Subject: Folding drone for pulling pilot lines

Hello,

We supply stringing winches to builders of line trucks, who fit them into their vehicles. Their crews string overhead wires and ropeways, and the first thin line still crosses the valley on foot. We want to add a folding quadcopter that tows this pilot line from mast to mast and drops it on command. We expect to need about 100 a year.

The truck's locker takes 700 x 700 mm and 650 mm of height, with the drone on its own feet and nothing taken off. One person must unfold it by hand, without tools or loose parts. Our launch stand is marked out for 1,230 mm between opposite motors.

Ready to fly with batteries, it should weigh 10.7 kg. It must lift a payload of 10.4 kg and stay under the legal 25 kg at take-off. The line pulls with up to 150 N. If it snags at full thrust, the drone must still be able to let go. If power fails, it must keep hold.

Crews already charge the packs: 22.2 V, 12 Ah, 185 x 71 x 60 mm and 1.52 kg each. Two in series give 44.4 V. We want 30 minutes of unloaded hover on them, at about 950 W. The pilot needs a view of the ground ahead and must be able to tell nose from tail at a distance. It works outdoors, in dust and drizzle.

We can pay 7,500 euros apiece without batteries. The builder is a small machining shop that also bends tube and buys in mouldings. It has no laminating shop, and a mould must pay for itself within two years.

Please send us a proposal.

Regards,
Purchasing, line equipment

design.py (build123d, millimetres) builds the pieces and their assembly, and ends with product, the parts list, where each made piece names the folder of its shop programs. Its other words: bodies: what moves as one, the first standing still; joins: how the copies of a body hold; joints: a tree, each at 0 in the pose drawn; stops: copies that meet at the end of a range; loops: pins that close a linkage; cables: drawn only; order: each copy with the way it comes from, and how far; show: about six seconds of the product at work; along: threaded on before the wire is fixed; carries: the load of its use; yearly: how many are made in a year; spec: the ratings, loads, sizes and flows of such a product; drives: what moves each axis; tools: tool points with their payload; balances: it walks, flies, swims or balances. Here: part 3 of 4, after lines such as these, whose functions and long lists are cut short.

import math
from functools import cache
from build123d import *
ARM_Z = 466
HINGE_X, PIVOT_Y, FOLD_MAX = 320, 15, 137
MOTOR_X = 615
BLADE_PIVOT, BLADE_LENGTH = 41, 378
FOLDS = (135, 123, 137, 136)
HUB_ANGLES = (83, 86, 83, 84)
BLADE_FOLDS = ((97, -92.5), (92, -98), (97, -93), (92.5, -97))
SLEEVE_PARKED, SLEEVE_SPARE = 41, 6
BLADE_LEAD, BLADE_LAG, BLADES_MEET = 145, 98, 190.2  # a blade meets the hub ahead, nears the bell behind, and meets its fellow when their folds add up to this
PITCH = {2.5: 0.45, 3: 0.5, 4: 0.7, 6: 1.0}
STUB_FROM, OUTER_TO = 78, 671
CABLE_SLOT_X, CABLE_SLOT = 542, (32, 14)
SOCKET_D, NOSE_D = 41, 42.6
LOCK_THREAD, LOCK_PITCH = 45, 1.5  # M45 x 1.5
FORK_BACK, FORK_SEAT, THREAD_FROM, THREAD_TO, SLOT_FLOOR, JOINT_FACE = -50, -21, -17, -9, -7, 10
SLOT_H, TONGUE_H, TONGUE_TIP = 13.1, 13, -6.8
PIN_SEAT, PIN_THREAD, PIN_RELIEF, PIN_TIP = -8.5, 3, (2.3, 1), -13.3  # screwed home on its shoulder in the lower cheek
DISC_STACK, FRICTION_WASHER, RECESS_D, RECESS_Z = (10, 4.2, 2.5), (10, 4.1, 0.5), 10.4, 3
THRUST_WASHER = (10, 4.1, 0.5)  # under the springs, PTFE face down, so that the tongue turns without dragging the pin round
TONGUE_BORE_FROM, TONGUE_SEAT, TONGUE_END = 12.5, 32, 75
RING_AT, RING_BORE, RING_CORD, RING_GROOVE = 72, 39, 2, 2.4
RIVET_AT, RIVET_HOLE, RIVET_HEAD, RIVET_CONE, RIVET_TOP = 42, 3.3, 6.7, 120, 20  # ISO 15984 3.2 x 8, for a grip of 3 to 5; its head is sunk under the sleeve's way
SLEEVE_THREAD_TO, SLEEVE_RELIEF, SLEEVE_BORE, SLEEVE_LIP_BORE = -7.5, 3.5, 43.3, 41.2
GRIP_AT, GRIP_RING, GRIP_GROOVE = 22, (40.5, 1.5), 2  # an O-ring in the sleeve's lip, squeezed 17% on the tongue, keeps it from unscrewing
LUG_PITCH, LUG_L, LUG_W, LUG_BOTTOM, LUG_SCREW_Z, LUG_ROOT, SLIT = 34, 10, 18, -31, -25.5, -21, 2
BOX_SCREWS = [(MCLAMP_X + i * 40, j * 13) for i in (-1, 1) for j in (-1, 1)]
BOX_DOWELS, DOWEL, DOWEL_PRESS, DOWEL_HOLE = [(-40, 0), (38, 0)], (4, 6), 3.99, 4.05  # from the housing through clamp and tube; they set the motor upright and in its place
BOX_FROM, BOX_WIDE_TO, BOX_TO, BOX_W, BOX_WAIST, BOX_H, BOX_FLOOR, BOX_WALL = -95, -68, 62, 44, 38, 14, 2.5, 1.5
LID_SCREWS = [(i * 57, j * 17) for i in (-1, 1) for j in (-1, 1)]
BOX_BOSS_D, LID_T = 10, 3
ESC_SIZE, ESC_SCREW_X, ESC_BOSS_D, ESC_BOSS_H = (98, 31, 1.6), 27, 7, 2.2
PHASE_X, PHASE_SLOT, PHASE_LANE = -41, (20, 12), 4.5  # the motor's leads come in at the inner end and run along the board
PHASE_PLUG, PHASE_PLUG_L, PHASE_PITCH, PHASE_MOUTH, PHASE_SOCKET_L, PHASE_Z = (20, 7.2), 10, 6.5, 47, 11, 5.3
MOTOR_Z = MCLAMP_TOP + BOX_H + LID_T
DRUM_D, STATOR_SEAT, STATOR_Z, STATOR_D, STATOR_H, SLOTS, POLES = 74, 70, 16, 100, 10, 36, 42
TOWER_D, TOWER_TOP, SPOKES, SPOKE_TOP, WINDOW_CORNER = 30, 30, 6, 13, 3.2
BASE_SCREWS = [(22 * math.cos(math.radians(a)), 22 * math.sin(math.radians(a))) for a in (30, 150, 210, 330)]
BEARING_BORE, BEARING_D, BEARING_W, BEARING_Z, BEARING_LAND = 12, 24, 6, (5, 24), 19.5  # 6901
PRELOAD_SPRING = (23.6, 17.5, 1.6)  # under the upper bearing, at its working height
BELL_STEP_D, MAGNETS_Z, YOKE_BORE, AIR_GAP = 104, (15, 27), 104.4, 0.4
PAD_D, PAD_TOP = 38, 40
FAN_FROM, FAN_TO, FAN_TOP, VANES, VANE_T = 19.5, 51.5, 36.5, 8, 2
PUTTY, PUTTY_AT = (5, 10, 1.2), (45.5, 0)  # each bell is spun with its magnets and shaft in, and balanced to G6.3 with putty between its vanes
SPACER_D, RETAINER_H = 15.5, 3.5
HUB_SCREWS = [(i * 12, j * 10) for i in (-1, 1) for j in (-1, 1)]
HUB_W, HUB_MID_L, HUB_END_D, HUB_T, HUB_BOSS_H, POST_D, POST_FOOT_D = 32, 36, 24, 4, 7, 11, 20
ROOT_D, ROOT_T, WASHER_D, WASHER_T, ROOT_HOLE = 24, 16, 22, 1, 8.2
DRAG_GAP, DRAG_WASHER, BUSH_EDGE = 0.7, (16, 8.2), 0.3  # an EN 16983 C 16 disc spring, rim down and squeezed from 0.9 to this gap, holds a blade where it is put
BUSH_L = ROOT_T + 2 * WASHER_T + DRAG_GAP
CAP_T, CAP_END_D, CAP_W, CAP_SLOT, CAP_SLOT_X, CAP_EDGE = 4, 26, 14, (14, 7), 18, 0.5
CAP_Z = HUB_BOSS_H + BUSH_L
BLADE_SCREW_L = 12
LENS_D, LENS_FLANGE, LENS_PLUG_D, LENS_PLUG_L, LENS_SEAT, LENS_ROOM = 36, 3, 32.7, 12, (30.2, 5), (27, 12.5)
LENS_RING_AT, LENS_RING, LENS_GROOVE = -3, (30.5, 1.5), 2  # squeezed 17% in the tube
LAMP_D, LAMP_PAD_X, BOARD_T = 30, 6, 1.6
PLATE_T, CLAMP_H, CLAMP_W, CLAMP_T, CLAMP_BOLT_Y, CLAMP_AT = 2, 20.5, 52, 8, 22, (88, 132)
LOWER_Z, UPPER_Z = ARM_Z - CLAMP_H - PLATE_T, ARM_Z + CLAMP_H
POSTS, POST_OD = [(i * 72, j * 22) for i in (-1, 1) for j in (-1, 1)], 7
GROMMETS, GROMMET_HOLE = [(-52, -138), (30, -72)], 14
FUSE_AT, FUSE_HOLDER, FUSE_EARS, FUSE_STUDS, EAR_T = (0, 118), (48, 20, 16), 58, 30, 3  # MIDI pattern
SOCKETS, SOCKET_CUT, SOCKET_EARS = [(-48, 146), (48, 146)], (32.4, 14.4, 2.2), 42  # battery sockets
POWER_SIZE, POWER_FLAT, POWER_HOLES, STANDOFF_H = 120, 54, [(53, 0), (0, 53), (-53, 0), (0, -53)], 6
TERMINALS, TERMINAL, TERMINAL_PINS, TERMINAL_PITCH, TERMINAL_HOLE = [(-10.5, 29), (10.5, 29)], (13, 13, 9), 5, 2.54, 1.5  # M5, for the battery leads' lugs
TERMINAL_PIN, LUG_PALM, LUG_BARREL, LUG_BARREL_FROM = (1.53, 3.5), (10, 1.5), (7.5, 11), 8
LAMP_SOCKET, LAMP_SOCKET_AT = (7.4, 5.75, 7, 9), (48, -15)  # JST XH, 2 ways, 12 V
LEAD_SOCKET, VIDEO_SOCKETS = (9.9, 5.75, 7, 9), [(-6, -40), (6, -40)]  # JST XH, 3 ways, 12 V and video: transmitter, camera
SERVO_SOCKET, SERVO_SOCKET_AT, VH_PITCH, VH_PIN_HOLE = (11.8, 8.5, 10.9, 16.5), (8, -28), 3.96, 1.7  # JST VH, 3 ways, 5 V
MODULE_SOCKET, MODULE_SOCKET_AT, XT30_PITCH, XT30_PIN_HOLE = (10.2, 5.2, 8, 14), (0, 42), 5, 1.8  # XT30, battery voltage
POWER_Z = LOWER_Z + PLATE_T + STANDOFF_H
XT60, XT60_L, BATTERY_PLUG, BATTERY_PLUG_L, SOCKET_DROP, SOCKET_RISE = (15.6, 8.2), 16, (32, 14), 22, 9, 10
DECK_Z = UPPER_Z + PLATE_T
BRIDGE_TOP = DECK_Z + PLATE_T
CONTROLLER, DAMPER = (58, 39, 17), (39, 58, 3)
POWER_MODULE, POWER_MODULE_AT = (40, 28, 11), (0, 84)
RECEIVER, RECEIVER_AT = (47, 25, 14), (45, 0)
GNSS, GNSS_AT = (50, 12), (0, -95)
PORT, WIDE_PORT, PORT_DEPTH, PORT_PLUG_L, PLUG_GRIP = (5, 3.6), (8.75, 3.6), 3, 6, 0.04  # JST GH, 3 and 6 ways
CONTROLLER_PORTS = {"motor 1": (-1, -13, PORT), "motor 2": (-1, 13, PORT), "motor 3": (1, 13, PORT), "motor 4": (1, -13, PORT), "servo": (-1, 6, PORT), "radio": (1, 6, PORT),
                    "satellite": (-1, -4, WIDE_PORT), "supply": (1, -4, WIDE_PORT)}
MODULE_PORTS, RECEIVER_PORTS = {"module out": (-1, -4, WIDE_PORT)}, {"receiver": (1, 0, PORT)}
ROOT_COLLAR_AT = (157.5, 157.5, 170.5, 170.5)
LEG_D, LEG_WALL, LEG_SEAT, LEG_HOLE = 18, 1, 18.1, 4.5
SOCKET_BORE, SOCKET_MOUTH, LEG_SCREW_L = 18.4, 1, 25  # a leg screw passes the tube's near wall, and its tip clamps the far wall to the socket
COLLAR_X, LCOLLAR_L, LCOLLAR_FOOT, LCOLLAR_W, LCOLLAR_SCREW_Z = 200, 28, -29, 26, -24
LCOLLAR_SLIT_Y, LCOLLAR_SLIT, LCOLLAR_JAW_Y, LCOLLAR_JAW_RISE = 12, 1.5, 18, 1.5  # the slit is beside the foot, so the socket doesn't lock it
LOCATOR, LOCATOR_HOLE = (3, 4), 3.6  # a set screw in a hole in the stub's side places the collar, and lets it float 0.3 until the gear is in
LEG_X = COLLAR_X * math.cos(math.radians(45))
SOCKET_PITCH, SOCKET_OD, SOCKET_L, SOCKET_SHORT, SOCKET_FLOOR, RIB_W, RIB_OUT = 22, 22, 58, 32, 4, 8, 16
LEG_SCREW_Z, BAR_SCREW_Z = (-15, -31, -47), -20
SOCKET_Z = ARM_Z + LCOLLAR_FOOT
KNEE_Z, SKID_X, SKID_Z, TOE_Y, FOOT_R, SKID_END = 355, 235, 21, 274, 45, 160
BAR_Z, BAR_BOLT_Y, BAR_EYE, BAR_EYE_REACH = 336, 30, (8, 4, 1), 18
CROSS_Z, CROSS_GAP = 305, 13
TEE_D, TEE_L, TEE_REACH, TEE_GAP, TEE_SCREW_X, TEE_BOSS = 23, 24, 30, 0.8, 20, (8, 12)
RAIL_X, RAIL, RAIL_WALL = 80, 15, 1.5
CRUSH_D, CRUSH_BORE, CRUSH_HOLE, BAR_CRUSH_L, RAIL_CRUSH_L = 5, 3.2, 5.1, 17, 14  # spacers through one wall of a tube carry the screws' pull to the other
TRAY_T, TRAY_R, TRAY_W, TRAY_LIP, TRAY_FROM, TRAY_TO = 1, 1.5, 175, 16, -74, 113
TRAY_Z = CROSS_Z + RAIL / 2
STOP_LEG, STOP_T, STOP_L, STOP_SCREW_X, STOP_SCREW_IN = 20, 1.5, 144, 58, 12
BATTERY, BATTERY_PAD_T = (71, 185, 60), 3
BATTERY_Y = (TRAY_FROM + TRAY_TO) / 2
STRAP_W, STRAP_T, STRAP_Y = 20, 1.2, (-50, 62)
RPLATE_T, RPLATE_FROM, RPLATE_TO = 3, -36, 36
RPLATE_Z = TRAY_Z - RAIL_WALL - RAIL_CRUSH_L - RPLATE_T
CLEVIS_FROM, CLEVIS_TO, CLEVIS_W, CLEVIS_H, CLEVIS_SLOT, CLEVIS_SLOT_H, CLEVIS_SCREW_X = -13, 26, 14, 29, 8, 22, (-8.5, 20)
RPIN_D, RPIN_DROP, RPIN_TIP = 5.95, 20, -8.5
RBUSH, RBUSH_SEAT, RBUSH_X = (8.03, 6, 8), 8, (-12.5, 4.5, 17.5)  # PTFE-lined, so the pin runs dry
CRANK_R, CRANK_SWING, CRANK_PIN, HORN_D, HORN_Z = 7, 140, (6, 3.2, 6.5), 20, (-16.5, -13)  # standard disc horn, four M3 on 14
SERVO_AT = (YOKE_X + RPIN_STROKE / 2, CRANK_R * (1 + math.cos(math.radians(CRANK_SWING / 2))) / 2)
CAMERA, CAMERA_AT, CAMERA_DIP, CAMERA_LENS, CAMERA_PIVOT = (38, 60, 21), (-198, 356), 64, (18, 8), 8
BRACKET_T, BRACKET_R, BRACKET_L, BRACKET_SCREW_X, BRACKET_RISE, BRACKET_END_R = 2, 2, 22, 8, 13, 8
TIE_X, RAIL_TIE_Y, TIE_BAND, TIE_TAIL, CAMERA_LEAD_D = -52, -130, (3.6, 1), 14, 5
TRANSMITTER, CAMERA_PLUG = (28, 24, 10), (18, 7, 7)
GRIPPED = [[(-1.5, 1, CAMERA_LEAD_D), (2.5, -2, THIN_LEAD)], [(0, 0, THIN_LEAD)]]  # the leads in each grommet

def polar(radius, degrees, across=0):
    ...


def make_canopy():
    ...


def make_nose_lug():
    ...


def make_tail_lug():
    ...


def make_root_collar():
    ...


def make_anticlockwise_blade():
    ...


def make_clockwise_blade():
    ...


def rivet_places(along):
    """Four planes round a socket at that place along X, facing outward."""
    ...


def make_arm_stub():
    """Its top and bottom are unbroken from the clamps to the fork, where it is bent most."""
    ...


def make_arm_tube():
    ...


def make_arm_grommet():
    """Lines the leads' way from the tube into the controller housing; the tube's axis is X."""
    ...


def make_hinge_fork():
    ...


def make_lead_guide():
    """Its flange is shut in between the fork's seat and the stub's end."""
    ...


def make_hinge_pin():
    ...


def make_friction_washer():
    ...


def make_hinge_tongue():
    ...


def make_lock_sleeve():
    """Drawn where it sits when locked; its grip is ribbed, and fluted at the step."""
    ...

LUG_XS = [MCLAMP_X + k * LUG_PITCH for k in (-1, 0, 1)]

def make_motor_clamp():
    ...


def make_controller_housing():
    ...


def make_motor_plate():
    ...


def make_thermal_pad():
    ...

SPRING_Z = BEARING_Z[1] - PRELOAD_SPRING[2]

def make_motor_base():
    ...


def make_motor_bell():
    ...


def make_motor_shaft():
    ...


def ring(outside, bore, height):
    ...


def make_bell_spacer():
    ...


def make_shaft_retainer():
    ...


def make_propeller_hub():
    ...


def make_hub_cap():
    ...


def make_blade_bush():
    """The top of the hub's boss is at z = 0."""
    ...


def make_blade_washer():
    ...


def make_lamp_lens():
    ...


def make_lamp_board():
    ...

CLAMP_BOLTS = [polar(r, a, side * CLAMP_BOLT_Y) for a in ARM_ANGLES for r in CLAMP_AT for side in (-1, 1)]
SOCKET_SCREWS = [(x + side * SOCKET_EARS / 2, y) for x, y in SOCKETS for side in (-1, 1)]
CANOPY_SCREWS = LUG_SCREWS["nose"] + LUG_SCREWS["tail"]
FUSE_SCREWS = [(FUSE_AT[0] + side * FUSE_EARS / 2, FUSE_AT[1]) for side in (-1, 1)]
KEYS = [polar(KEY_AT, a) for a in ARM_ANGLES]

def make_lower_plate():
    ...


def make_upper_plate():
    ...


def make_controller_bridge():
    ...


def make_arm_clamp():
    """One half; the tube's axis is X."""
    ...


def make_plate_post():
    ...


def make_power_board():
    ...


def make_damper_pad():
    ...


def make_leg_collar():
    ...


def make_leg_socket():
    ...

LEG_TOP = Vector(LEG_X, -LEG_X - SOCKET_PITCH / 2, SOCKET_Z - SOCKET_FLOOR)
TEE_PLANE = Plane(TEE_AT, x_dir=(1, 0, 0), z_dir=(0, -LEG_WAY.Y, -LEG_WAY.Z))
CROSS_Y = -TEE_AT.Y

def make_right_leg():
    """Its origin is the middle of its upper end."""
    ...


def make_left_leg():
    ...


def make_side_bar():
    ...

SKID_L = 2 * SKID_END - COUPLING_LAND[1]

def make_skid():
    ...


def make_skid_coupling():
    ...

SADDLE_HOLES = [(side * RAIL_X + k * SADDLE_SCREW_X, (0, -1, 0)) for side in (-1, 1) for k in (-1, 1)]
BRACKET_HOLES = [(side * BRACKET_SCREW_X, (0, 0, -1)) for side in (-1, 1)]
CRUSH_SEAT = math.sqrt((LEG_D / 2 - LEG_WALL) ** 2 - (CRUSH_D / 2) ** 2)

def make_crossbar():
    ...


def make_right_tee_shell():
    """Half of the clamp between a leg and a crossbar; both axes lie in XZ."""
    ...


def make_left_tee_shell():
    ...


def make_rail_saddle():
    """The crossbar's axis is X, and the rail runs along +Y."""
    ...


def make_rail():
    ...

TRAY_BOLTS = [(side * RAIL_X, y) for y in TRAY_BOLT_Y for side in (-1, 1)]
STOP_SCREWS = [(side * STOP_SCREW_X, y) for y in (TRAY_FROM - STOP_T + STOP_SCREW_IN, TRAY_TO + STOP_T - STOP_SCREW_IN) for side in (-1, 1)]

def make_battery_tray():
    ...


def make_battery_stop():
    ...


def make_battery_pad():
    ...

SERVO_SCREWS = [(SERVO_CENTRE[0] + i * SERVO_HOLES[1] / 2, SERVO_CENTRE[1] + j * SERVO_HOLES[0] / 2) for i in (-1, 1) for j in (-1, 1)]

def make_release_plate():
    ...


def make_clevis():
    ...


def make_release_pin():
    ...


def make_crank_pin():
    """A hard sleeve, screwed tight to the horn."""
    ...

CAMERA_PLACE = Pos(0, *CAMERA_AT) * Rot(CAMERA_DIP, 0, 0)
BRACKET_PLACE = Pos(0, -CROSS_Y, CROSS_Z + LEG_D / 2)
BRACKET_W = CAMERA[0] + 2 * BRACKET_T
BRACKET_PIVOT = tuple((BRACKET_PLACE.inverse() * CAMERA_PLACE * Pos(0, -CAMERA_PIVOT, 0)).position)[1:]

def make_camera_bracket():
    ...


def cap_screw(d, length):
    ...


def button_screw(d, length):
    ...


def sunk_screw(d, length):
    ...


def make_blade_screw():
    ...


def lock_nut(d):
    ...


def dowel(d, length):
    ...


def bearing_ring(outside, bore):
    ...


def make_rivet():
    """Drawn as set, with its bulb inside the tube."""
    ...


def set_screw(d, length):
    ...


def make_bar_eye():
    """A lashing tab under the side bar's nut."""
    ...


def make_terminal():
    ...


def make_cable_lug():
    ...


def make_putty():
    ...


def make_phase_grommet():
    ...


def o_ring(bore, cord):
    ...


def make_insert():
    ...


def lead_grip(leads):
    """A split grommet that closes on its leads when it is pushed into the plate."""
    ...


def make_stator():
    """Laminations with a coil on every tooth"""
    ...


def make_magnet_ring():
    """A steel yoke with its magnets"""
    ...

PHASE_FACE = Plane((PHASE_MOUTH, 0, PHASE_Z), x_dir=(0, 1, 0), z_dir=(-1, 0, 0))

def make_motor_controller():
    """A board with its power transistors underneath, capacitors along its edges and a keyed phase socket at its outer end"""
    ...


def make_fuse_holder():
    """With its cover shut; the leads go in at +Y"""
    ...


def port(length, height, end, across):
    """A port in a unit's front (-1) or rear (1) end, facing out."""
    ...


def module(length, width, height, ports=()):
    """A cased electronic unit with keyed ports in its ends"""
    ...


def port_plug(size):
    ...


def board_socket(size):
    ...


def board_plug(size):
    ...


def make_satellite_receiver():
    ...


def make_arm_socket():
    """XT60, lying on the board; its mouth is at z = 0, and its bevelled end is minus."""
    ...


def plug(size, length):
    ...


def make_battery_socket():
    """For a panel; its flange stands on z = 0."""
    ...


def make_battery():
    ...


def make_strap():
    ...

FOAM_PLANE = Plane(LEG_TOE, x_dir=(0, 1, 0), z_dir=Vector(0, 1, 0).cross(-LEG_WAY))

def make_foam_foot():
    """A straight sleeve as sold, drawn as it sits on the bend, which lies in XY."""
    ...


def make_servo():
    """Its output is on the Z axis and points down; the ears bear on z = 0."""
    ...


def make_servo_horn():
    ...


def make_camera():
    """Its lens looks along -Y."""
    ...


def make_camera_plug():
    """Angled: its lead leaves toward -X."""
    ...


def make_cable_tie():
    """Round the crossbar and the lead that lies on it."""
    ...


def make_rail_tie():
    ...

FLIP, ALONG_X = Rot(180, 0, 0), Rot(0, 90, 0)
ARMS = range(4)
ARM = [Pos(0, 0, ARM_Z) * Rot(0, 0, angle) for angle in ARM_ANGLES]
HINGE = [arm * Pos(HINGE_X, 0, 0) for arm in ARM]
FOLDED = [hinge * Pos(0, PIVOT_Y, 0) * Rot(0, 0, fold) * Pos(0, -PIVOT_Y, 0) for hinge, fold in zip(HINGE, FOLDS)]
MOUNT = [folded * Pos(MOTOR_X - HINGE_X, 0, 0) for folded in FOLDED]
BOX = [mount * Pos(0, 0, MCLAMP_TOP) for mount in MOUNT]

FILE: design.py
ESC = [box * Pos(0, 0, BOX_FLOOR + ESC_BOSS_H) for box in BOX]
MOTOR = [mount * Pos(0, 0, MOTOR_Z) for mount in MOUNT]
ROTOR = [motor * Rot(0, 0, angle) for motor, angle in zip(MOTOR, HUB_ANGLES)]
HUB = [rotor * Pos(0, 0, PAD_TOP) for rotor in ROTOR]
PIVOT = [hub * Rot(0, 0, 180 * k) * Pos(BLADE_PIVOT, 0, HUB_BOSS_H) for hub in HUB for k in (0, 1)]
BLADE = [pivot * Pos(0, 0, WASHER_T + ROOT_T / 2) * Rot(0, 0, BLADE_FOLDS[n // 2][n % 2]) for n, pivot in enumerate(PIVOT)]
LENS = [mount * Pos(OUTER_TO - MOTOR_X, 0, 0) * ALONG_X for mount in MOUNT]
LAMP = [lens * Pos(0, 0, LENS_SEAT[1] - LENS_PLUG_L - BOARD_T) for lens in LENS]
ARM_PLUG_Z = POWER_Z + BOARD_T + XT60[1] / 2 - ARM_Z
ARM_PLUG = [arm * Pos(POWER_FLAT, 0, ARM_PLUG_Z) * Plane.YZ.location * Rot(0, 0, 180) for arm in ARM]

CLAMP = [arm * Pos(r, 0, 0) * turn for turn in (FLIP, Rot(0, 0, 0)) for arm in ARM for r in CLAMP_AT]

SIDES = [(-1, -1), (1, -1), (1, 1), (-1, 1)]  # the signs of x and y at each arm
ENDS = [Rot(0, 0, 0), Rot(0, 0, 180)]  # front and rear
LEG_SOCKET = [Pos(i * LEG_X, j * LEG_X, SOCKET_Z) * Rot(0, 0, 90 + 90 * j) for i, j in SIDES]
CROSSBAR = [end * Pos(0, -CROSS_Y, CROSS_Z) for end in ENDS]
SADDLE = [bar * Pos(side * RAIL_X, 0, 0) for bar in CROSSBAR for side in (-1, 1)]


def at_corner(plane, n):
    """A plane at the front right leg, taken over to leg n; X and Z are mirrored with the leg."""
    i, j = SIDES[n]
    origin, x_dir, z_dir = [(i * v.X, -j * v.Y, v.Z) for v in (plane.origin, plane.x_dir, plane.z_dir)]
    return Plane(origin, x_dir=x_dir, z_dir=z_dir).location


TEE = [at_corner(TEE_PLANE, n) for n in ARMS]
TEE_SCREW = [at_corner(Plane(TEE_PLANE.from_local_coords((x, -TEE_BOSS[1], 0)), z_dir=-TEE_PLANE.y_dir), n) for n in ARMS for x in (0, -TEE_SCREW_X)]
FOOT = [at_corner(FOAM_PLANE, n) * (Rot(0, 0, 0) if SIDES[n][0] * SIDES[n][1] < 0 else FLIP) for n in ARMS]
TRAY = Pos(0, 0, TRAY_Z)
BATTERY_AT = [Pos(side * BATTERY[0] / 2, BATTERY_Y, TRAY_Z + TRAY_T + BATTERY_PAD_T) for side in (-1, 1)]
RELEASE = Pos(0, 0, RPLATE_Z)
SERVO = RELEASE * Pos(*SERVO_AT) * Rot(0, 0, 90)
HORN = SERVO * Rot(0, 0, -180 - CRANK_SWING / 2)
TRANSMITTER_AT = CAMERA_PLACE * Pos(0, CAMERA[1] / 2 - TRANSMITTER[0] / 2 - 2, -CAMERA[2] / 2) * Rot(0, 180, 0)
DECK_TOP = LOWER_Z + PLATE_T
BOARD_TOP = POWER_Z + BOARD_T
LEAD_SOCKETS = [Pos(x, y, BOARD_TOP) for x, y in VIDEO_SOCKETS]
LAMP_SOCKETS = [arm * Pos(*LAMP_SOCKET_AT, BOARD_TOP - ARM_Z) for arm in ARM] + [lamp * Pos(LAMP_PAD_X, 0) * FLIP * Rot(0, 0, 90) for lamp in LAMP]
SERVO_SOCKET_PLACE, MODULE_SOCKET_PLACE = Pos(*SERVO_SOCKET_AT, BOARD_TOP), Pos(*MODULE_SOCKET_AT, BOARD_TOP) * Rot(0, 0, 90)
LUGS = [Pos(x, y, BOARD_TOP + TERMINAL[2]) for x, y in TERMINALS]
BAR_BOLT = [Pos(side * LEG_X, BAR_BOLT_Y, BAR_Z) * Rot(0, 0, 90 - 90 * side) for side in (-1, 1)]
LEG_SCREW_Y = SOCKET_PITCH / 2 + LEG_SCREW_L - math.sqrt((LEG_D / 2 - LEG_WALL) ** 2 - (0.38 * 4) ** 2)  # with its tip on the far wall
CONTROLLER_PLACE, MODULE_PLACE, RECEIVER_PLACE = Pos(0, 0, BRIDGE_TOP + DAMPER[2]), Pos(*POWER_MODULE_AT, DECK_Z), Pos(*RECEIVER_AT, BRIDGE_TOP)
CAMERA_PORT = CAMERA_PLACE * port(CAMERA[1], 0, 1, 0).location
# Every port: the unit that has it, where it is, and its size
PORTS = {name: (unit, place * port(length, height, end, across).location, size)
         for unit, place, (length, _, height), ports in (("Flight controller-1", CONTROLLER_PLACE, CONTROLLER, CONTROLLER_PORTS), ("Power module-1", MODULE_PLACE, POWER_MODULE, MODULE_PORTS),
                                                         ("Radio receiver-1", RECEIVER_PLACE, RECEIVER, RECEIVER_PORTS))
         for name, (end, across, size) in ports.items()}
SIGNAL_PLUGS, WIDE_PLUGS = [[(unit, place) for unit, place, size in PORTS.values() if size == kind] for kind in (PORT, WIDE_PORT)]


def facing(point, way):
    return Plane(point, z_dir=way).location


if __name__ == "__main__":
    stub, arm_tube, fork, tongue, sleeve = make_arm_stub(), make_arm_tube(), make_hinge_fork(), make_hinge_tongue(), make_lock_sleeve()
    rivet, root_collar, arm_clamp, post, arm_grommet = make_rivet(), make_root_collar(), make_arm_clamp(), make_plate_post(), make_arm_grommet()
    stop_ring, grip_ring, lens_ring, preload_spring, drag_washer = o_ring(RING_BORE, RING_CORD), o_ring(*GRIP_RING), o_ring(*LENS_RING), ring(*PRELOAD_SPRING), ring(*DRAG_WASHER, DRAG_GAP)
    bar_spacer, rail_spacer, housing_dowel = ring(CRUSH_D, CRUSH_BORE, BAR_CRUSH_L), ring(CRUSH_D, CRUSH_BORE, RAIL_CRUSH_L), dowel(*DOWEL)

    motor_clamp, housing, motor_plate, thermal_pad, esc = make_motor_clamp(), make_controller_housing(), make_motor_plate(), make_thermal_pad(), make_motor_controller()
    base, stator, bell, magnet_ring, shaft = make_motor_base(), make_stator(), make_motor_bell(), make_magnet_ring(), make_motor_shaft()
    bell_spacer, retainer = make_bell_spacer(), make_shaft_retainer()
    inner_ring, outer_ring, phase_grommet = bearing_ring(15.8, BEARING_BORE), bearing_ring(BEARING_D, 16.4), make_phase_grommet()
    hub, hub_cap, bush, washer, blade_screw = make_propeller_hub(), make_hub_cap(), make_blade_bush(), make_blade_washer(), make_blade_screw()
    blade_ccw, blade_cw, lens, lamp_board = make_anticlockwise_blade(), make_clockwise_blade(), make_lamp_lens(), make_lamp_board()
    leg_collar, leg_socket, right_leg, left_leg, foot = make_leg_collar(), make_leg_socket(), make_right_leg(), make_left_leg(), make_foam_foot()
    side_bar, skid, coupling, crossbar, saddle, rail = make_side_bar(), make_skid(), make_skid_coupling(), make_crossbar(), make_rail_saddle(), make_rail()
    right_shell, left_shell, stop, battery, strap = make_right_tee_shell(), make_left_tee_shell(), make_battery_stop(), make_battery(), make_strap()
    arm_socket, arm_plug, battery_socket, battery_plug = make_arm_socket(), plug(XT60, XT60_L), make_battery_socket(), plug(BATTERY_PLUG, BATTERY_PLUG_L)
    lead_socket, lead_plug, lamp_socket, lamp_plug = board_socket(LEAD_SOCKET), board_plug(LEAD_SOCKET), board_socket(LAMP_SOCKET), board_plug(LAMP_SOCKET)
    signal_plug, wide_plug, phase_plug, terminal, cable_lug = port_plug(PORT), port_plug(WIDE_PORT), plug(PHASE_PLUG, PHASE_PLUG_L), make_terminal(), make_cable_lug()
    hinge_pin, friction_washer, thrust_washer, disc_springs, lead_guide = make_hinge_pin(), make_friction_washer(), ring(*THRUST_WASHER), ring(*DISC_STACK), make_lead_guide()
    insert, standoff, nut, locator = make_insert(), ring(6, 3.2, STANDOFF_H), lock_nut(3), set_screw(*LOCATOR)
    putty, bar_eye, release_bush = make_putty(), make_bar_eye(), ring(*RBUSH)

    assembly = Compound(children=[
        Pos(0, 0, LOWER_Z) * make_lower_plate(),  # Lower plate-1
        Pos(0, 0, UPPER_Z) * make_upper_plate(),  # Upper plate-1
        Pos(0, 0, DECK_Z) * make_controller_bridge(),  # Controller bridge-1
        *[place * arm_clamp for place in CLAMP],  # Arm clamp
        *[Pos(x, y, DECK_TOP) * cap_screw(4, 8) for x, y in KEYS],  # Key screw
        *[Pos(x, y, LOWER_Z) * FLIP * lock_nut(4) for x, y in KEYS],  # Key nut
        *[Pos(x, y, LOWER_Z) * FLIP * cap_screw(3, 50) for x, y in CLAMP_BOLTS],  # Clamp bolt
        *[Pos(x, y, DECK_Z) * nut for x, y in CLAMP_BOLTS],  # Clamp nut
        *[Pos(x, y, DECK_TOP) * post for x, y in POSTS],  # Plate post
        *[Pos(x, y, LOWER_Z) * FLIP * button_screw(3, 8) for x, y in POSTS],  # Post screw
        *[Pos(x, y, BRIDGE_TOP) * button_screw(3, 10) for x, y in POSTS],  # Bridge screw
        make_canopy(),  # Canopy-1
        make_nose_lug(),  # Nose lug-1
        make_tail_lug(),  # Tail lug-1
        *[Pos(x, y, DECK_TOP) * FLIP * insert for x, y in CANOPY_SCREWS],  # Canopy insert
        *[Pos(x, y, LOWER_Z) * FLIP * button_screw(3, 6) for x, y in CANOPY_SCREWS],  # Canopy screw
        Pos(*GROMMETS[0], LOWER_Z) * lead_grip(GRIPPED[0]),  # Left grommet-1
        Pos(*GROMMETS[1], LOWER_Z) * lead_grip(GRIPPED[1]),  # Right grommet-1

        Pos(0, 0, POWER_Z) * make_power_board(),  # Power board-1
        *[Pos(x, y, DECK_TOP) * standoff for x, y in POWER_HOLES],  # Board standoff
        *[Pos(x, y, POWER_Z + BOARD_T) * button_screw(3, 16) for x, y in POWER_HOLES],  # Board screw
        *[Pos(x, y, LOWER_Z) * FLIP * nut for x, y in POWER_HOLES],  # Board nut
        *[place * arm_socket for place in ARM_PLUG],  # Arm socket
        *[place * arm_plug for place in ARM_PLUG],  # Arm plug
        *[place * lead_socket for place in LEAD_SOCKETS],  # Lead socket
        *[place * lead_plug for place in LEAD_SOCKETS],  # Lead plug
        *[place * lamp_socket for place in LAMP_SOCKETS],  # Lamp socket
        *[place * lamp_plug for place in LAMP_SOCKETS],  # Lamp plug
        SERVO_SOCKET_PLACE * board_socket(SERVO_SOCKET),  # Servo socket-1
        SERVO_SOCKET_PLACE * board_plug(SERVO_SOCKET),  # Servo plug-1
        MODULE_SOCKET_PLACE * board_socket(MODULE_SOCKET),  # Module socket-1
        MODULE_SOCKET_PLACE * board_plug(MODULE_SOCKET),  # Module plug-1
        *[Pos(x, y, BOARD_TOP) * terminal for x, y in TERMINALS],  # Board terminal
        *[place * cable_lug for place in LUGS],  # Cable lug
        *[place * Pos(0, 0, LUG_PALM[1]) * button_screw(5, 8) for place in LUGS],  # Terminal screw
        *[Pos(x, y, DECK_TOP) * battery_socket for x, y in SOCKETS],  # Battery socket
        *[Pos(x, y, DECK_TOP + EAR_T) * button_screw(3, 10) for x, y in SOCKET_SCREWS],  # Socket screw
        *[Pos(x, y, LOWER_Z) * FLIP * nut for x, y in SOCKET_SCREWS],  # Socket nut
        *[Pos(x, y, DECK_TOP - SOCKET_DROP) * FLIP * battery_plug for x, y in SOCKETS],  # Battery plug
        Pos(*FUSE_AT, DECK_Z) * make_fuse_holder(),  # Fuse holder-1
        *[Pos(x, y, DECK_Z + EAR_T) * button_screw(3, 10) for x, y in FUSE_SCREWS],  # Holder screw
        *[Pos(x, y, UPPER_Z) * FLIP * nut for x, y in FUSE_SCREWS],  # Holder nut
        Pos(0, 0, BRIDGE_TOP) * make_damper_pad(),  # Damper pad-1
        CONTROLLER_PLACE * module(*CONTROLLER, CONTROLLER_PORTS.values()),  # Flight controller-1
        MODULE_PLACE * module(*POWER_MODULE, MODULE_PORTS.values()),  # Power module-1
        RECEIVER_PLACE * module(*RECEIVER, RECEIVER_PORTS.values()),  # Radio receiver-1
        *[place * signal_plug for unit, place in SIGNAL_PLUGS],  # Signal plug
        *[place * wide_plug for unit, place in WIDE_PLUGS],  # Wide signal plug
        Pos(*GNSS_AT, DECK_Z) * make_satellite_receiver(),  # Satellite receiver-1

        *[arm * Pos(STUB_FROM, 0, 0) * stub for arm in ARM],  # Arm stub
        *[arm * Pos(r, 0, 0) * ALONG_X * root_collar for arm, r in zip(ARM, ROOT_COLLAR_AT)],  # Root collar
        *[hinge * fork for hinge in HINGE],  # Hinge fork
        *[hinge * plane.location * rivet for hinge in HINGE for plane in rivet_places(-RIVET_AT)],  # Fork rivet
        *[hinge * lead_guide for hinge in HINGE],  # Lead guide
        *[hinge * Pos(0, PIVOT_Y) * hinge_pin for hinge in HINGE],  # Hinge pin
        *[folded * Pos(0, PIVOT_Y, -SLOT_H / 2) * friction_washer for folded in FOLDED],  # Friction washer
        *[hinge * Pos(0, PIVOT_Y, RECESS_Z) * thrust_washer for hinge in HINGE],  # Thrust washer
        *[hinge * Pos(0, PIVOT_Y, RECESS_Z + THRUST_WASHER[2]) * disc_springs for hinge in HINGE],  # Hinge spring
        *[folded * tongue for folded in FOLDED],  # Hinge tongue
        *[folded * plane.location * rivet for folded in FOLDED for plane in rivet_places(RIVET_AT)],  # Tongue rivet
        *[folded * Pos(SLEEVE_PARKED, 0, 0) * sleeve for folded in FOLDED],  # Lock sleeve
        *[folded * Pos(RING_AT, 0, 0) * ALONG_X * stop_ring for folded in FOLDED],  # Stop ring
        *[folded * Pos(SLEEVE_PARKED + GRIP_AT, 0, 0) * ALONG_X * grip_ring for folded in FOLDED],  # Grip ring
        *[folded * Pos(TONGUE_SEAT, 0, 0) * arm_tube for folded in FOLDED],  # Arm tube
        *[mount * motor_clamp for mount in MOUNT],  # Motor clamp
        *[mount * facing((x, LUG_W / 2, LUG_SCREW_Z), (0, 1, 0)) * cap_screw(3, 16) for mount in MOUNT for x in LUG_XS],  # Pinch screw
        *[mount * Pos(CABLE_SLOT_X - MOTOR_X, 0, 0) * arm_grommet for mount in MOUNT],  # Arm grommet
        *[box * housing for box in BOX],  # Controller housing
        *[box * Pos(x, y, BOX_FLOOR - DOWEL[1]) * housing_dowel for box in BOX for x, y in BOX_DOWELS],  # Housing dowel
        *[box * Pos(x, y, BOX_FLOOR) * sunk_screw(3, 8) for box in BOX for x, y in BOX_SCREWS],  # Housing screw
        *[box * Pos(0, 0, BOX_FLOOR) * thermal_pad for box in BOX],  # Thermal pad
        *[place * esc for place in ESC],  # Motor controller
        *[place * PHASE_FACE.location * phase_plug for place in ESC],  # Phase plug
        *[place * Pos(side * ESC_SCREW_X, 0, BOARD_T) * button_screw(3, 5) for place in ESC for side in (-1, 1)],  # Controller screw
        *[box * Pos(0, 0, BOX_H) * motor_plate for box in BOX],  # Motor plate
        *[box * Pos(PHASE_X, 0, BOX_H) * phase_grommet for box in BOX],  # Phase grommet
        *[motor * Pos(x, y, 0) * cap_screw(3, 10) for motor in MOTOR for x, y in LID_SCREWS],  # Plate screw
        *[place * lens for place in LENS[:2]],  # Front lens
        *[place * lens for place in LENS[2:]],  # Rear lens
        *[place * Pos(0, 0, LENS_RING_AT) * lens_ring for place in LENS],  # Lens ring
        *[place * lamp_board for place in LAMP[:2]],  # Red lamp board
        *[place * lamp_board for place in LAMP[2:]],  # Green lamp board

        *[motor * base for motor in MOTOR],  # Motor base
        *[motor * Pos(x, y, -LID_T) * FLIP * button_screw(4, 10) for motor in MOTOR for x, y in BASE_SCREWS],  # Base screw
        *[motor * Pos(0, 0, STATOR_Z) * stator for motor in MOTOR],  # Stator
        *[motor * Pos(0, 0, z) * outer_ring for motor in MOTOR for z in BEARING_Z],  # Bearing outer ring
        *[rotor * Pos(0, 0, z) * inner_ring for rotor in ROTOR for z in BEARING_Z],  # Bearing inner ring
        *[motor * Pos(0, 0, SPRING_Z) * preload_spring for motor in MOTOR],  # Preload washer
        *[rotor * bell for rotor in ROTOR],  # Motor bell
        *[rotor * Pos(0, 0, MAGNETS_Z[0]) * magnet_ring for rotor in ROTOR],  # Magnet ring
        *[rotor * Pos(*PUTTY_AT, FAN_TOP) * putty for rotor in ROTOR],  # Balancing putty
        *[rotor * shaft for rotor in ROTOR],  # Motor shaft
        *[rotor * Pos(0, 0, TOWER_TOP) * bell_spacer for rotor in ROTOR],  # Bell spacer
        *[rotor * Pos(0, 0, BEARING_Z[0] - RETAINER_H) * FLIP * retainer for rotor in ROTOR],  # Shaft retainer
        *[rotor * Pos(0, 0, BEARING_Z[0] - RETAINER_H) * FLIP * sunk_screw(4, 10) for rotor in ROTOR],  # Retainer screw

        *[place * hub for place in HUB],  # Propeller hub
        *[place * Pos(x, y, HUB_T) * cap_screw(4, 12) for place in HUB for x, y in HUB_SCREWS],  # Hub screw
        *[place * Pos(0, 0, CAP_Z) * hub_cap for place in HUB],  # Hub cap
        *[place * Pos(0, 0, CAP_Z + CAP_T) * button_screw(4, 10) for place in HUB],  # Cap screw
        *[pivot * bush for pivot in PIVOT],  # Blade bush
        *[pivot * Pos(0, 0, z) * washer for pivot in PIVOT for z in (0, WASHER_T + ROOT_T)],  # Blade washer
        *[pivot * Pos(0, 0, BUSH_L - DRAG_GAP) * drag_washer for pivot in PIVOT],  # Drag washer
        *[pivot * Pos(0, 0, BUSH_L + CAP_T) * blade_screw for pivot in PIVOT],  # Blade screw
        *[place * blade_ccw for place in BLADE[0:2] + BLADE[4:6]],  # Anticlockwise blade
        *[place * blade_cw for place in BLADE[2:4] + BLADE[6:8]],  # Clockwise blade

        *[arm * Pos(COLLAR_X, 0, 0) * leg_collar for arm in ARM],  # Leg collar
        *[arm * facing((COLLAR_X, LCOLLAR_JAW_Y, LCOLLAR_SCREW_Z), (0, 1, 0)) * cap_screw(4, 16) for arm in ARM],  # Collar screw
        *[arm * facing((COLLAR_X, -SOCKET_D / 2, 0), (0, -1, 0)) * locator for arm in ARM],  # Locating screw
        *[place * leg_socket for place in LEG_SOCKET],  # Leg socket
        *[place * Pos(0, side * SOCKET_PITCH / 2, -SOCKET_FLOOR) * FLIP * cap_screw(4, 10) for place in LEG_SOCKET for side in (-1, 1)],  # Hanger screw
        *[place * facing((0, side * LEG_SCREW_Y, z), (0, side, 0)) * button_screw(4, LEG_SCREW_L)
          for place in LEG_SOCKET for side, z in [*((-1, z) for z in LEG_SCREW_Z), (1, BAR_SCREW_Z)]],  # Leg screw
        *[end * Pos(LEG_TOP) * right_leg for end in ENDS],  # Right leg
        *[end * Pos(-LEG_TOP.X, LEG_TOP.Y, LEG_TOP.Z) * left_leg for end in ENDS],  # Left leg
        *[place * foot for place in FOOT],  # Foam foot
        *[Pos(i * SKID_X, j * SKID_END, SKID_Z) * Rot(90, 0, 0) * coupling for i, j in SIDES],  # Skid coupling
        *[Pos(side * SKID_X, SKID_L / 2, SKID_Z) * Rot(90, 0, 0) * skid for side in (-1, 1)],  # Skid
        *[Pos(side * LEG_X, 0, LEG_TOP.Z) * side_bar for side in (-1, 1)],  # Side bar
        *[place * Pos(0, 0, LEG_D / 2) * button_screw(3, 25) for place in BAR_BOLT],  # Bar bolt
        *[place * Pos(0, 0, -LEG_D / 2) * bar_eye for place in BAR_BOLT],  # Bar eye
        *[place * Pos(0, 0, -LEG_D / 2 - BAR_EYE[2]) * FLIP * nut for place in BAR_BOLT],  # Bar nut
        *[place * crossbar for place in CROSSBAR],  # Crossbar
        *[place * right_shell for place in TEE],  # Right tee shell
        *[place * left_shell for place in TEE],  # Left tee shell
        *[place * button_screw(3, 30) for place in TEE_SCREW],  # Tee screw
        *[place * Pos(0, 0, -2 * TEE_BOSS[1]) * FLIP * nut for place in TEE_SCREW],  # Tee nut
        *[place * saddle for place in SADDLE],  # Rail saddle
        *[bar * facing((x, 0, 0), side) * Pos(0, 0, -CRUSH_SEAT) * bar_spacer
          for bar, holes in zip(CROSSBAR + CROSSBAR[:1], (SADDLE_HOLES, SADDLE_HOLES, BRACKET_HOLES)) for x, side in holes],  # Crossbar spacer
        *[bar * facing((x, 0, 0), side) * Pos(0, 0, BAR_CRUSH_L - CRUSH_SEAT) * button_screw(3, 25) for bar in CROSSBAR for x, side in SADDLE_HOLES],  # Saddle screw
        *[Pos(side * RAIL_X, 0, CROSS_Z) * rail for side in (-1, 1)],  # Rail
        *[Pos(x, y, RPLATE_Z + RPLATE_T) * rail_spacer for x, y in TRAY_BOLTS],  # Rail spacer

        TRAY * make_battery_tray(),  # Battery tray-1
        *[TRAY * Pos(x, y, TRAY_T) * button_screw(3, 25) for x, y in TRAY_BOLTS[:4]],  # Tray bolt
        *[TRAY * Pos(x, y, TRAY_T) * button_screw(3, 22) for x, y in TRAY_BOLTS[4:]],  # Rear tray bolt
        *[Pos(x, y, RPLATE_Z + RPLATE_T * (k > 3)) * FLIP * nut for k, (x, y) in enumerate(TRAY_BOLTS)],  # Tray nut
        *[TRAY * Pos(0, BATTERY_Y, -STOP_T) * end * Pos(0, TRAY_FROM - BATTERY_Y - STOP_T, 0) * stop for end in ENDS],  # Battery stop
        *[TRAY * Pos(x, y, TRAY_T) * button_screw(3, 8) for x, y in STOP_SCREWS],  # Stop screw
        *[TRAY * Pos(x, y, -STOP_T) * FLIP * nut for x, y in STOP_SCREWS],  # Stop nut
        TRAY * Pos(0, 0, TRAY_T) * make_battery_pad(),  # Battery pad-1
        *[place * battery for place in BATTERY_AT],  # Battery
        *[TRAY * Pos(0, y, 0) * strap for y in STRAP_Y],  # Battery strap

        RELEASE * make_release_plate(),  # Release plate-1
        RELEASE * make_clevis(),  # Clevis-1
        *[RELEASE * Pos(x, 0, -RPIN_DROP) * ALONG_X * release_bush for x in RBUSH_X],  # Release bush
        *[RELEASE * Pos(x, 0, RPLATE_T) * cap_screw(4, 12) for x in CLEVIS_SCREW_X],  # Clevis screw
        RELEASE * Pos(0, 0, -RPIN_DROP) * make_release_pin(),  # Release pin-1
        SERVO * make_servo(),  # Release servo-1
        *[RELEASE * Pos(x, y, -2.5) * FLIP * cap_screw(3, 6) for x, y in SERVO_SCREWS],  # Servo screw
        HORN * make_servo_horn(),  # Servo horn-1
        HORN * Pos(CRANK_R, 0, HORN_Z[0] - CRANK_PIN[2]) * make_crank_pin(),  # Crank pin-1
        HORN * Pos(CRANK_R, 0, HORN_Z[0] - CRANK_PIN[2]) * FLIP * cap_screw(3, 10),  # Crank screw-1

        BRACKET_PLACE * make_camera_bracket(),  # Camera bracket-1
        *[BRACKET_PLACE * Pos(side * BRACKET_SCREW_X, 0, BRACKET_T) * button_screw(3, 25) for side in (-1, 1)],  # Bracket screw
        *[BRACKET_PLACE * Pos(side * BRACKET_SCREW_X, 0, CRUSH_SEAT - BAR_CRUSH_L - LEG_D / 2) * FLIP * nut for side in (-1, 1)],  # Bracket nut
        CAMERA_PLACE * make_camera(),  # Camera-1
        *[BRACKET_PLACE * facing((side * BRACKET_W / 2, *BRACKET_PIVOT), (side, 0, 0)) * button_screw(3, 6) for side in (-1, 1)],  # Camera screw
        CAMERA_PORT * make_camera_plug(),  # Camera plug-1
        TRANSMITTER_AT * module(*TRANSMITTER),  # Video transmitter-1
        CROSSBAR[0] * Pos(TIE_X, 0, 0) * make_cable_tie(),  # Cable tie-1
        Pos(-RAIL_X, RAIL_TIE_Y, CROSS_Z) * make_rail_tie(),  # Rail tie-1
    ])


# ---------------------------------------------------------------- The product

def point(place, x=0, y=0, z=0):
    return [round(v, 3) for v in (place * Pos(x, y, z)).position]


def way(place, x=0, y=0, z=0):
    return [round(v, 5) for v in ((place * Pos(x, y, z)).position - place.position).normalized()]


def copies(name, count=1, group=0):
    """The names of one group of copies, where each group has count of them."""
    return [f"{name}-{group * count + k + 1}" for k in range(count)]


def one(name, n):
    return f"{name}-{n + 1}"


def blade(n):
    """Blades 0 to 7, two to an arm."""
    return one("Clockwise blade" if n // 2 % 2 else "Anticlockwise blade", n // 4 * 2 + n % 2)


def blade_range(n, k):
    sense = -1 if n % 2 else 1
    ahead, fellow = sense * BLADE_FOLDS[n][k], sense * BLADE_FOLDS[n][1 - k]
    ends = (-BLADE_LAG, BLADES_MEET + fellow) if ahead > 0 else (max(-BLADE_LAG, fellow - BLADES_MEET), BLADE_LEAD)
    return sorted(round(sense * (end - ahead), 1) for end in ends)


def leg(n):
    return one("Right leg" if n % 2 else "Left leg", n // 2)


def lens_of(n):
    return one("Rear lens" if n > 1 else "Front lens", n % 2)


def lamp_of(n):
    return one("Green lamp board" if n > 1 else "Red lamp board", n % 2)


def made(folder, material, finish, **more):
    return {"folder": folder, "material": material, "finish": finish, **more}


def bought(name, finish, material, grams, **more):
    return {"bought": name, "finish": finish, "material": material, "grams": grams, **more}


def thread(male, d, pitch, start, end):
    return {"male": male, "d": d, "pitch": pitch, "from": list(start), "to": list(end)}


ALLOY, STRONG_ALLOY, TUBE_ALLOY, SHEET_ALLOY = "aluminium 6061-T6", "aluminium 7075-T6", "aluminium 6063-T6", "aluminium 5052-H32"
LAMINATE = "phenolic laminate"
BLADE_NYLON = "PA6-GF30"
HARD_STEEL = "stainless steel 420"
BLACK, CARBON, MATT = "black anodised", "#1e1e20 plastic", "#2c2d31 plastic"
# Every screw in a tapped hole is set with medium thread locker, and every nut has a nylon insert.
# In N m: blade screws 5, terminal screws 2.2, crank screw 1.5, leg screws and hinge pins 1.2, clamp bolts 0.8, the motor clamp's pinch screws 0.5.
SCREWS = {"Bridge screw": "ISO7380 M3x10", "Holder screw": "ISO7380 M3x10", "Rear tray bolt": "ISO7380 M3x22",
          "Clamp bolt": "ISO4762 M3x50", "Post screw": "ISO7380 M3x8", "Canopy screw": "ISO7380 M3x6", "Board screw": "ISO7380 M3x16", "Socket screw": "ISO7380 M3x10",
          "Housing screw": "ISO10642 M3x8", "Controller screw": "ISO7380 M3x5", "Base screw": "ISO7380 M4x10", "Retainer screw": "ISO10642 M4x10", "Hub screw": "ISO4762 M4x12",
          "Cap screw": "ISO7380 M4x10", "Hanger screw": "ISO4762 M4x10", "Leg screw": f"ISO7380 M4x{LEG_SCREW_L}", "Tee screw": "ISO7380 M3x30", "Saddle screw": "ISO7380 M3x25",
          "Tray bolt": "ISO7380 M3x25", "Stop screw": "ISO7380 M3x8", "Clevis screw": "ISO4762 M4x12", "Servo screw": "ISO4762 M3x6", "Bracket screw": "ISO7380 M3x25",
          "Camera screw": "ISO7380 M3x6", "Pinch screw": "ISO4762 M3x16", "Collar screw": "ISO4762 M4x16", "Locating screw": "ISO4026 M{}x{}".format(*LOCATOR),
          "Key screw": "ISO4762 M4x8", "Key nut": "ISO10511 M4", "Terminal screw": "ISO7380 M5x8", "Bar bolt": "ISO7380 M3x25",
          **{f"{name} nut": "ISO10511 M3" for name in ("Clamp", "Board", "Socket", "Holder", "Tee", "Tray", "Stop", "Bracket", "Bar")}}
MOTOR_NAME = "frameless outrunner motor 10010, 36 slots, 42 poles, 100 rpm/V, 44.4 V 2200 W"
SERVO_NAME = "low-profile steel-geared servo 5 V, 3 N m, 2.8 A stalled, 180 degrees, with aluminium disc horn"

PIECES = {
    "Lower plate": made("lower_plate", LAMINATE, CARBON),
    "Upper plate": made("upper_plate", LAMINATE, CARBON),
    "Controller bridge": made("controller_bridge", LAMINATE, CARBON),
    "Arm clamp": made("arm_clamp", ALLOY, BLACK),
    "Plate post": made("plate_post", ALLOY, BLACK),
    "Canopy": made("canopy", "ASA", "#efece4 plastic"),
    "Nose lug": made("nose_lug", "PA12", "white plastic"),
    "Tail lug": made("tail_lug", "PA12", "white plastic"),
    "Power board": made("power_board", "FR4", "black plastic"),
    "Damper pad": made("damper_pad", "foam", "dark grey plastic"),
    "Arm stub": made("arm_stub", LAMINATE, CARBON),
    "Arm tube": made("arm_tube", LAMINATE, CARBON),
    "Root collar": made("root_collar", "rubber EPDM", "black rubber"),
    "Arm grommet": made("arm_grommet", "rubber EPDM", "black rubber"),

    "Hinge fork": made("hinge_fork", STRONG_ALLOY, BLACK, threads=[thread(True, LOCK_THREAD, LOCK_PITCH, (THREAD_FROM, 0, 0), (THREAD_TO, 0, 0)),
                                                                   thread(False, PIN_THREAD, PITCH[PIN_THREAD], (0, PIVOT_Y, PIN_SEAT), (0, PIVOT_Y, PIN_TIP - 1))]),
    "Hinge pin": made("hinge_pin", HARD_STEEL, "stainless steel", threads=[thread(True, PIN_THREAD, PITCH[PIN_THREAD], (0, 0, PIN_SEAT - PIN_RELIEF[1]), (0, 0, PIN_TIP))]),
    "Friction washer": made("friction_washer", "phosphor bronze", "bronze"),
    "Lead guide": made("lead_guide", "PA12", "black plastic"),
    "Hinge tongue": made("hinge_tongue", STRONG_ALLOY, BLACK),
    "Lock sleeve": made("lock_sleeve", ALLOY, BLACK, threads=[thread(False, LOCK_THREAD, LOCK_PITCH, (THREAD_FROM, 0, 0), (SLEEVE_THREAD_TO, 0, 0))]),
    "Motor clamp": made("motor_clamp", ALLOY, BLACK),
    "Controller housing": made("controller_housing", ALLOY, BLACK),
    "Thermal pad": made("thermal_pad", "silicone", "#8fa6c4 plastic"),  # ceramic-filled gap pad, adhesive on one side
    "Motor plate": made("motor_plate", ALLOY, BLACK),
    "Front lens": made("lamp_lens", "acrylic", "#2a0c0c plastic"),  # both lenses are smoked, and pass their lamps' light
    "Rear lens": made("lamp_lens", "acrylic", "#0c2412 plastic"),
    "Red lamp board": made("red_lamp_board", "FR4", "white plastic"),
    "Green lamp board": made("green_lamp_board", "FR4", "white plastic"),
    "Motor base": made("motor_base", ALLOY, BLACK),
    "Motor bell": made("motor_bell", ALLOY, BLACK),
    "Motor shaft": made("motor_shaft", "stainless steel 303", "stainless steel"),
    "Bell spacer": made("bell_spacer", "brass C360", "brass"),
    "Shaft retainer": made("shaft_retainer", "stainless steel 303", "stainless steel"),
    "Propeller hub": made("propeller_hub", STRONG_ALLOY, BLACK),
    "Hub cap": made("hub_cap", STRONG_ALLOY, BLACK),
    "Blade bush": made("blade_bush", HARD_STEEL, "stainless steel"),
    "Blade washer": made("blade_washer", "acetal (POM)", "black plastic"),
    "Anticlockwise blade": made("anticlockwise_blade", BLADE_NYLON, MATT),
    "Clockwise blade": made("clockwise_blade", BLADE_NYLON, MATT),
    "Leg collar": made("leg_collar", ALLOY, BLACK),
    "Leg socket": made("leg_socket", ALLOY, BLACK),
    "Right leg": made("right_leg", ALLOY, BLACK),
    "Left leg": made("left_leg", ALLOY, BLACK),
    "Skid coupling": made("skid_coupling", ALLOY, BLACK),
    "Skid": made("skid", ALLOY, BLACK),
    "Side bar": made("side_bar", ALLOY, BLACK),
    "Crossbar": made("crossbar", ALLOY, BLACK),
    "Right tee shell": made("right_tee_shell", "PA12", "black plastic"),
    "Left tee shell": made("left_tee_shell", "PA12", "black plastic"),
    "Rail saddle": made("rail_saddle", ALLOY, BLACK),
    "Rail": made("rail", ALLOY, BLACK),
    "Battery tray": made("battery_tray", SHEET_ALLOY, BLACK),
    "Battery stop": made("battery_stop", TUBE_ALLOY, "aluminium"),
    "Battery pad": made("battery_pad", "foam", "black rubber"),
    "Release plate": made("release_plate", STRONG_ALLOY, BLACK),
    "Clevis": made("clevis", STRONG_ALLOY, BLACK),
    "Release pin": made("release_pin", HARD_STEEL, "stainless steel"),
    "Crank pin": made("crank_pin", HARD_STEEL, "stainless steel"),
    "Camera bracket": made("camera_bracket", SHEET_ALLOY, "aluminium"),

    **{name: {"bought": size, "finish": "stainless steel"} for name, size in SCREWS.items()},
    "Plate screw": {"bought": "ISO4762 M3x10", "finish": "blackened steel"},
    "Crank screw": {"bought": "ISO4762 M3x10", "finish": "blackened steel"},  # 12.9
    "Blade screw": bought(f"flanged button screw ISO 7380-2 M6x{BLADE_SCREW_L}, 10.9", "blackened steel", "steel", 4.6, threads=[thread(True, 6, 1, (0, 0, 0), (0, 0, -BLADE_SCREW_L))]),
    "Canopy insert": {"bought": "INSERT M3x4"},
    "Hinge spring": bought("disc spring pack, four of 10 x 4.2 x 0.6 in two nested pairs, 2.9 free, 1000 N at 2.5", "stainless steel", "stainless spring steel 301", 1.2),
    "Thrust washer": bought("PTFE-lined steel thrust washer {} x {} x {}".format(*THRUST_WASHER), "steel", "steel", 0.2),
    "Release bush": bought("PTFE-lined wrapped bronze bush ISO 3547 6 x 8 x 8", "bronze", "phosphor bronze", 1.4),
    "Balancing putty": bought("two-part epoxy balancing putty", "#3f6fb0 plastic", "epoxy", 0.1),
    "Bar eye": bought("lashing tab 26 x 8 x 1", "blackened steel", "steel", 1.3),
    "Housing dowel": {"bought": "ISO2338 {}x{}".format(*DOWEL), "finish": "stainless steel"},
    "Drag washer": bought("disc spring EN 16983 C 16, 16 x 8.2 x 0.4, 0.9 free, 107 N at 0.7", "stainless steel", "stainless spring steel 301", 0.5),
    "Preload washer": bought("bearing preload wave washer for a 24 bore, 2.8 free, 67 N at 1.6", "stainless steel", "stainless spring steel 301", 0.4),
    "Crossbar spacer": bought(f"aluminium spacer {CRUSH_D} x {CRUSH_BORE} x {BAR_CRUSH_L}", "aluminium", "aluminium", 0.5),
    "Rail spacer": bought(f"aluminium spacer {CRUSH_D} x {CRUSH_BORE} x {RAIL_CRUSH_L}", "aluminium", "aluminium", 0.4),
    "Stop ring": {"bought": f"ORING {RING_BORE}x{RING_CORD}", "material": "rubber EPDM"},
    "Grip ring": {"bought": "ORING {}x{}".format(*GRIP_RING), "material": "rubber EPDM"},
    "Lens ring": {"bought": "ORING {}x{}".format(*LENS_RING), "material": "rubber EPDM"},
    "Bearing outer ring": bought("BEARING 6901-2RS", "steel", "steel", 7.5),
    "Bearing inner ring": bought("BEARING 6901-2RS", "steel", "steel", 3.5),
    "Fork rivet": bought("countersunk blind rivet ISO 15984 3.2 x 8", "stainless steel", "stainless steel", 0.5, set=True),
    "Tongue rivet": bought("countersunk blind rivet ISO 15984 3.2 x 8", "stainless steel", "stainless steel", 0.5, set=True),
    "Left grommet": bought("split strain-relief grommet for a 14 hole, leads of 5 and 3", "black rubber", "rubber", 1.2),
    "Right grommet": bought("split strain-relief grommet for a 14 hole, lead of 3", "black rubber", "rubber", 1.3),
    "Phase grommet": bought("oval rubber grommet {} x {}".format(*PHASE_SLOT), "black rubber", "rubber", 0.6),
    "Board standoff": bought("nylon spacer 6 x 3.2 x 6", "white plastic", "PA6", 0.15),
    "Stator": bought(MOTOR_NAME, "copper", "electrical steel and copper", 260),
    "Magnet ring": bought(MOTOR_NAME, "steel", "steel and neodymium", 85),
    "Motor controller": bought("sensorless motor controller board 12S, 80 A, coated, with current limit and telemetry, phase socket, and fixed supply and signal leads", "dark green plastic", "FR4", 45),
    "Phase plug": bought("keyed three-pole motor plug, 3.5 mm contacts, 60 A", "yellow plastic", "PA6", 4),
    "Arm socket": bought("XT60PW-F board socket 60 A", "yellow plastic", "PA6", 4),
    "Arm plug": bought("XT60 cable plug 60 A", "yellow plastic", "PA6", 4),
    "Lead socket": bought("JST B3B-XH-A board socket, 3 ways, 3 A", "white plastic", "PA6", 0.4),
    "Lead plug": bought("JST XHP-3 cable plug, 3 ways, 3 A", "white plastic", "PA6", 0.2),
    "Lamp socket": bought("JST B2B-XH-A board socket, 2 ways, 3 A", "white plastic", "PA6", 0.3),
    "Lamp plug": bought("JST XHP-2 cable plug, 2 ways, 3 A", "white plastic", "PA6", 0.15),
    "Servo socket": bought("JST B3P-VH board socket, 3 ways, 10 A", "white plastic", "PA6", 0.9),
    "Servo plug": bought("JST VHR-3N cable plug, 3 ways, 10 A", "white plastic", "PA6", 0.9),
    "Module socket": bought("XT30UPB-F board socket 15 A", "yellow plastic", "PA6", 0.8),
    "Module plug": bought("XT30 cable plug 15 A", "yellow plastic", "PA6", 0.9),
    "Board terminal": bought("press-fit screw terminal M5, 25 pins, 250 A", "tin", "brass", 11, threads=[thread(False, 5, 0.8, (0, 0, TERMINAL[2]), (0, 0, 1))]),
    "Cable lug": bought("tubular cable lug 10 mm2, M5", "tin", "copper", 3.5),
    "Signal plug": bought("JST GH signal plug, 3 ways, 1 A", "white plastic", "PA6", 0.1),
    "Wide signal plug": bought("JST GH signal plug, 6 ways, 1 A", "white plastic", "PA6", 0.2),
    "Camera plug": bought("angled camera plug, 12 V and video", "black plastic", "PVC", 2),
    "Battery socket": bought("battery panel socket, 8 mm contacts, 150 A, 300 A peak", "black plastic", "PA6", 18),
    "Battery plug": bought("anti-spark battery plug, 8 mm contacts, 150 A, 300 A peak", "black plastic", "PA6", 17),
    "Battery": bought("lithium-polymer pack 6S 22.2 V 12 Ah 20C, with protection and thermistor", "#1a1a1c plastic", "lithium-polymer", 1520),
    "Fuse holder": bought("MIDI fuse holder with snap cover and 150 A 58 V fuse", "black plastic", "PA6", 32),
    "Battery strap": bought("hook-and-loop battery strap 20 x 600", "black fabric", "fabric", 10),
    "Flight controller": bought("flight controller with gyros, accelerometers and barometer, 5 V 2 W", "dark grey plastic", "aluminium", 46),
    "Power module": bought("flight controller power module with a fixed 12S lead, 5 V 2 A out, with voltage sensing", "black plastic", "ABS", 24),
    "Radio receiver": bought("2.4 GHz radio receiver with telemetry, 5 V", "black plastic", "ABS", 11),
    "Satellite receiver": bought("satellite receiver with compass, 5 V", "black plastic", "ABS", 34),
    "Foam foot": bought("foam sleeve 17.5 x 42 x 126", "#2b2b2d rubber", "foam", 12),
    "Release servo": bought(SERVO_NAME, "black plastic", "PA6", 58),
    "Servo horn": bought(SERVO_NAME, "aluminium", "aluminium", 4, threads=[thread(False, 3, 0.5, *[(*polar(CRANK_R, a), z) for z in HORN_Z]) for a in (0, 90, 180, 270)]),
    "Camera": bought("action camera 150 degrees, 12 V 3 W, with side mounting threads", "#5c6070 plastic", "ABS", 50,
                     threads=[thread(False, 3, 0.5, (side * CAMERA[0] / 2, -CAMERA_PIVOT, 0), (side * (CAMERA[0] / 2 - 6), -CAMERA_PIVOT, 0)) for side in (-1, 1)]),
    "Video transmitter": bought("5.8 GHz video transmitter, 12 V 3 W", "#2a1c1c plastic", "aluminium", 12),
    "Cable tie": bought("cable tie 3.6 x 100", "black plastic", "PA6", 0.4),
    "Rail tie": bought("cable tie 3.6 x 100", "black plastic", "PA6", 0.4),
}

BOARD_PLUGS = [(one(f"{kind} socket", k), one(f"{kind} plug", k)) for kind, count in (("Lead", 2), ("Lamp", 4), ("Servo", 1), ("Module", 1)) for k in range(count)]
PORT_PLUGS = [(one(name, k), unit, place) for name, plugs in (("Signal plug", SIGNAL_PLUGS), ("Wide signal plug", WIDE_PLUGS)) for k, (unit, place) in enumerate(plugs)]

BODIES = {"frame": ["Lower plate-1"], "release crank": ["Servo horn-1", "Crank pin-1", "Crank screw-1"], "release pin": ["Release pin-1"]}
JOINS = [["Canopy-1", "Nose lug-1", "glue"], ["Canopy-1", "Tail lug-1", "glue"], ["Flight controller-1", "Damper pad-1", "glue"],
         *[[f"{name}-1", "Controller bridge-1", "glue"] for name in ("Damper pad", "Radio receiver")],
         *[[f"{name}-1", "Upper plate-1", "glue"] for name in ("Power module", "Satellite receiver")],
         *[[c, "Clevis-1", "press"] for c in copies("Release bush", len(RBUSH_X))], *[[c, "Power board-1", "press"] for c in copies("Board terminal", 2)],
         *[[one("Canopy insert", k), "Tail lug-1" if k > 1 else "Nose lug-1", "press"] for k in range(4)],
         ["Battery pad-1", "Battery tray-1", "glue"], ["Video transmitter-1", "Camera-1", "glue"], ["Cable tie-1", "Crossbar-1", "tie"], ["Rail tie-1", "Rail-1", "tie"],
         *[[one("Battery plug", k), one("Battery socket", k), "press"] for k in (0, 1)],
         *[[socket, "Power board-1", "solder"] for socket, _ in BOARD_PLUGS], *[[plug_name, socket, "press"] for socket, plug_name in BOARD_PLUGS],
         *[[name, unit, "press"] for name, unit, place in PORT_PLUGS], ["Camera plug-1", "Camera-1", "press"],
         *[[strap, held, "tie"] for strap in copies("Battery strap", 2) for held in (*copies("Battery", 2), "Battery tray-1")]]
JOINTS, STOPS, DRIVES = [], [], []
UP, DOWN = [0, 0, 1], [0, 0, -1]
OPENED = {f"fold {n + 1}": -FOLDS[n] for n in ARMS}
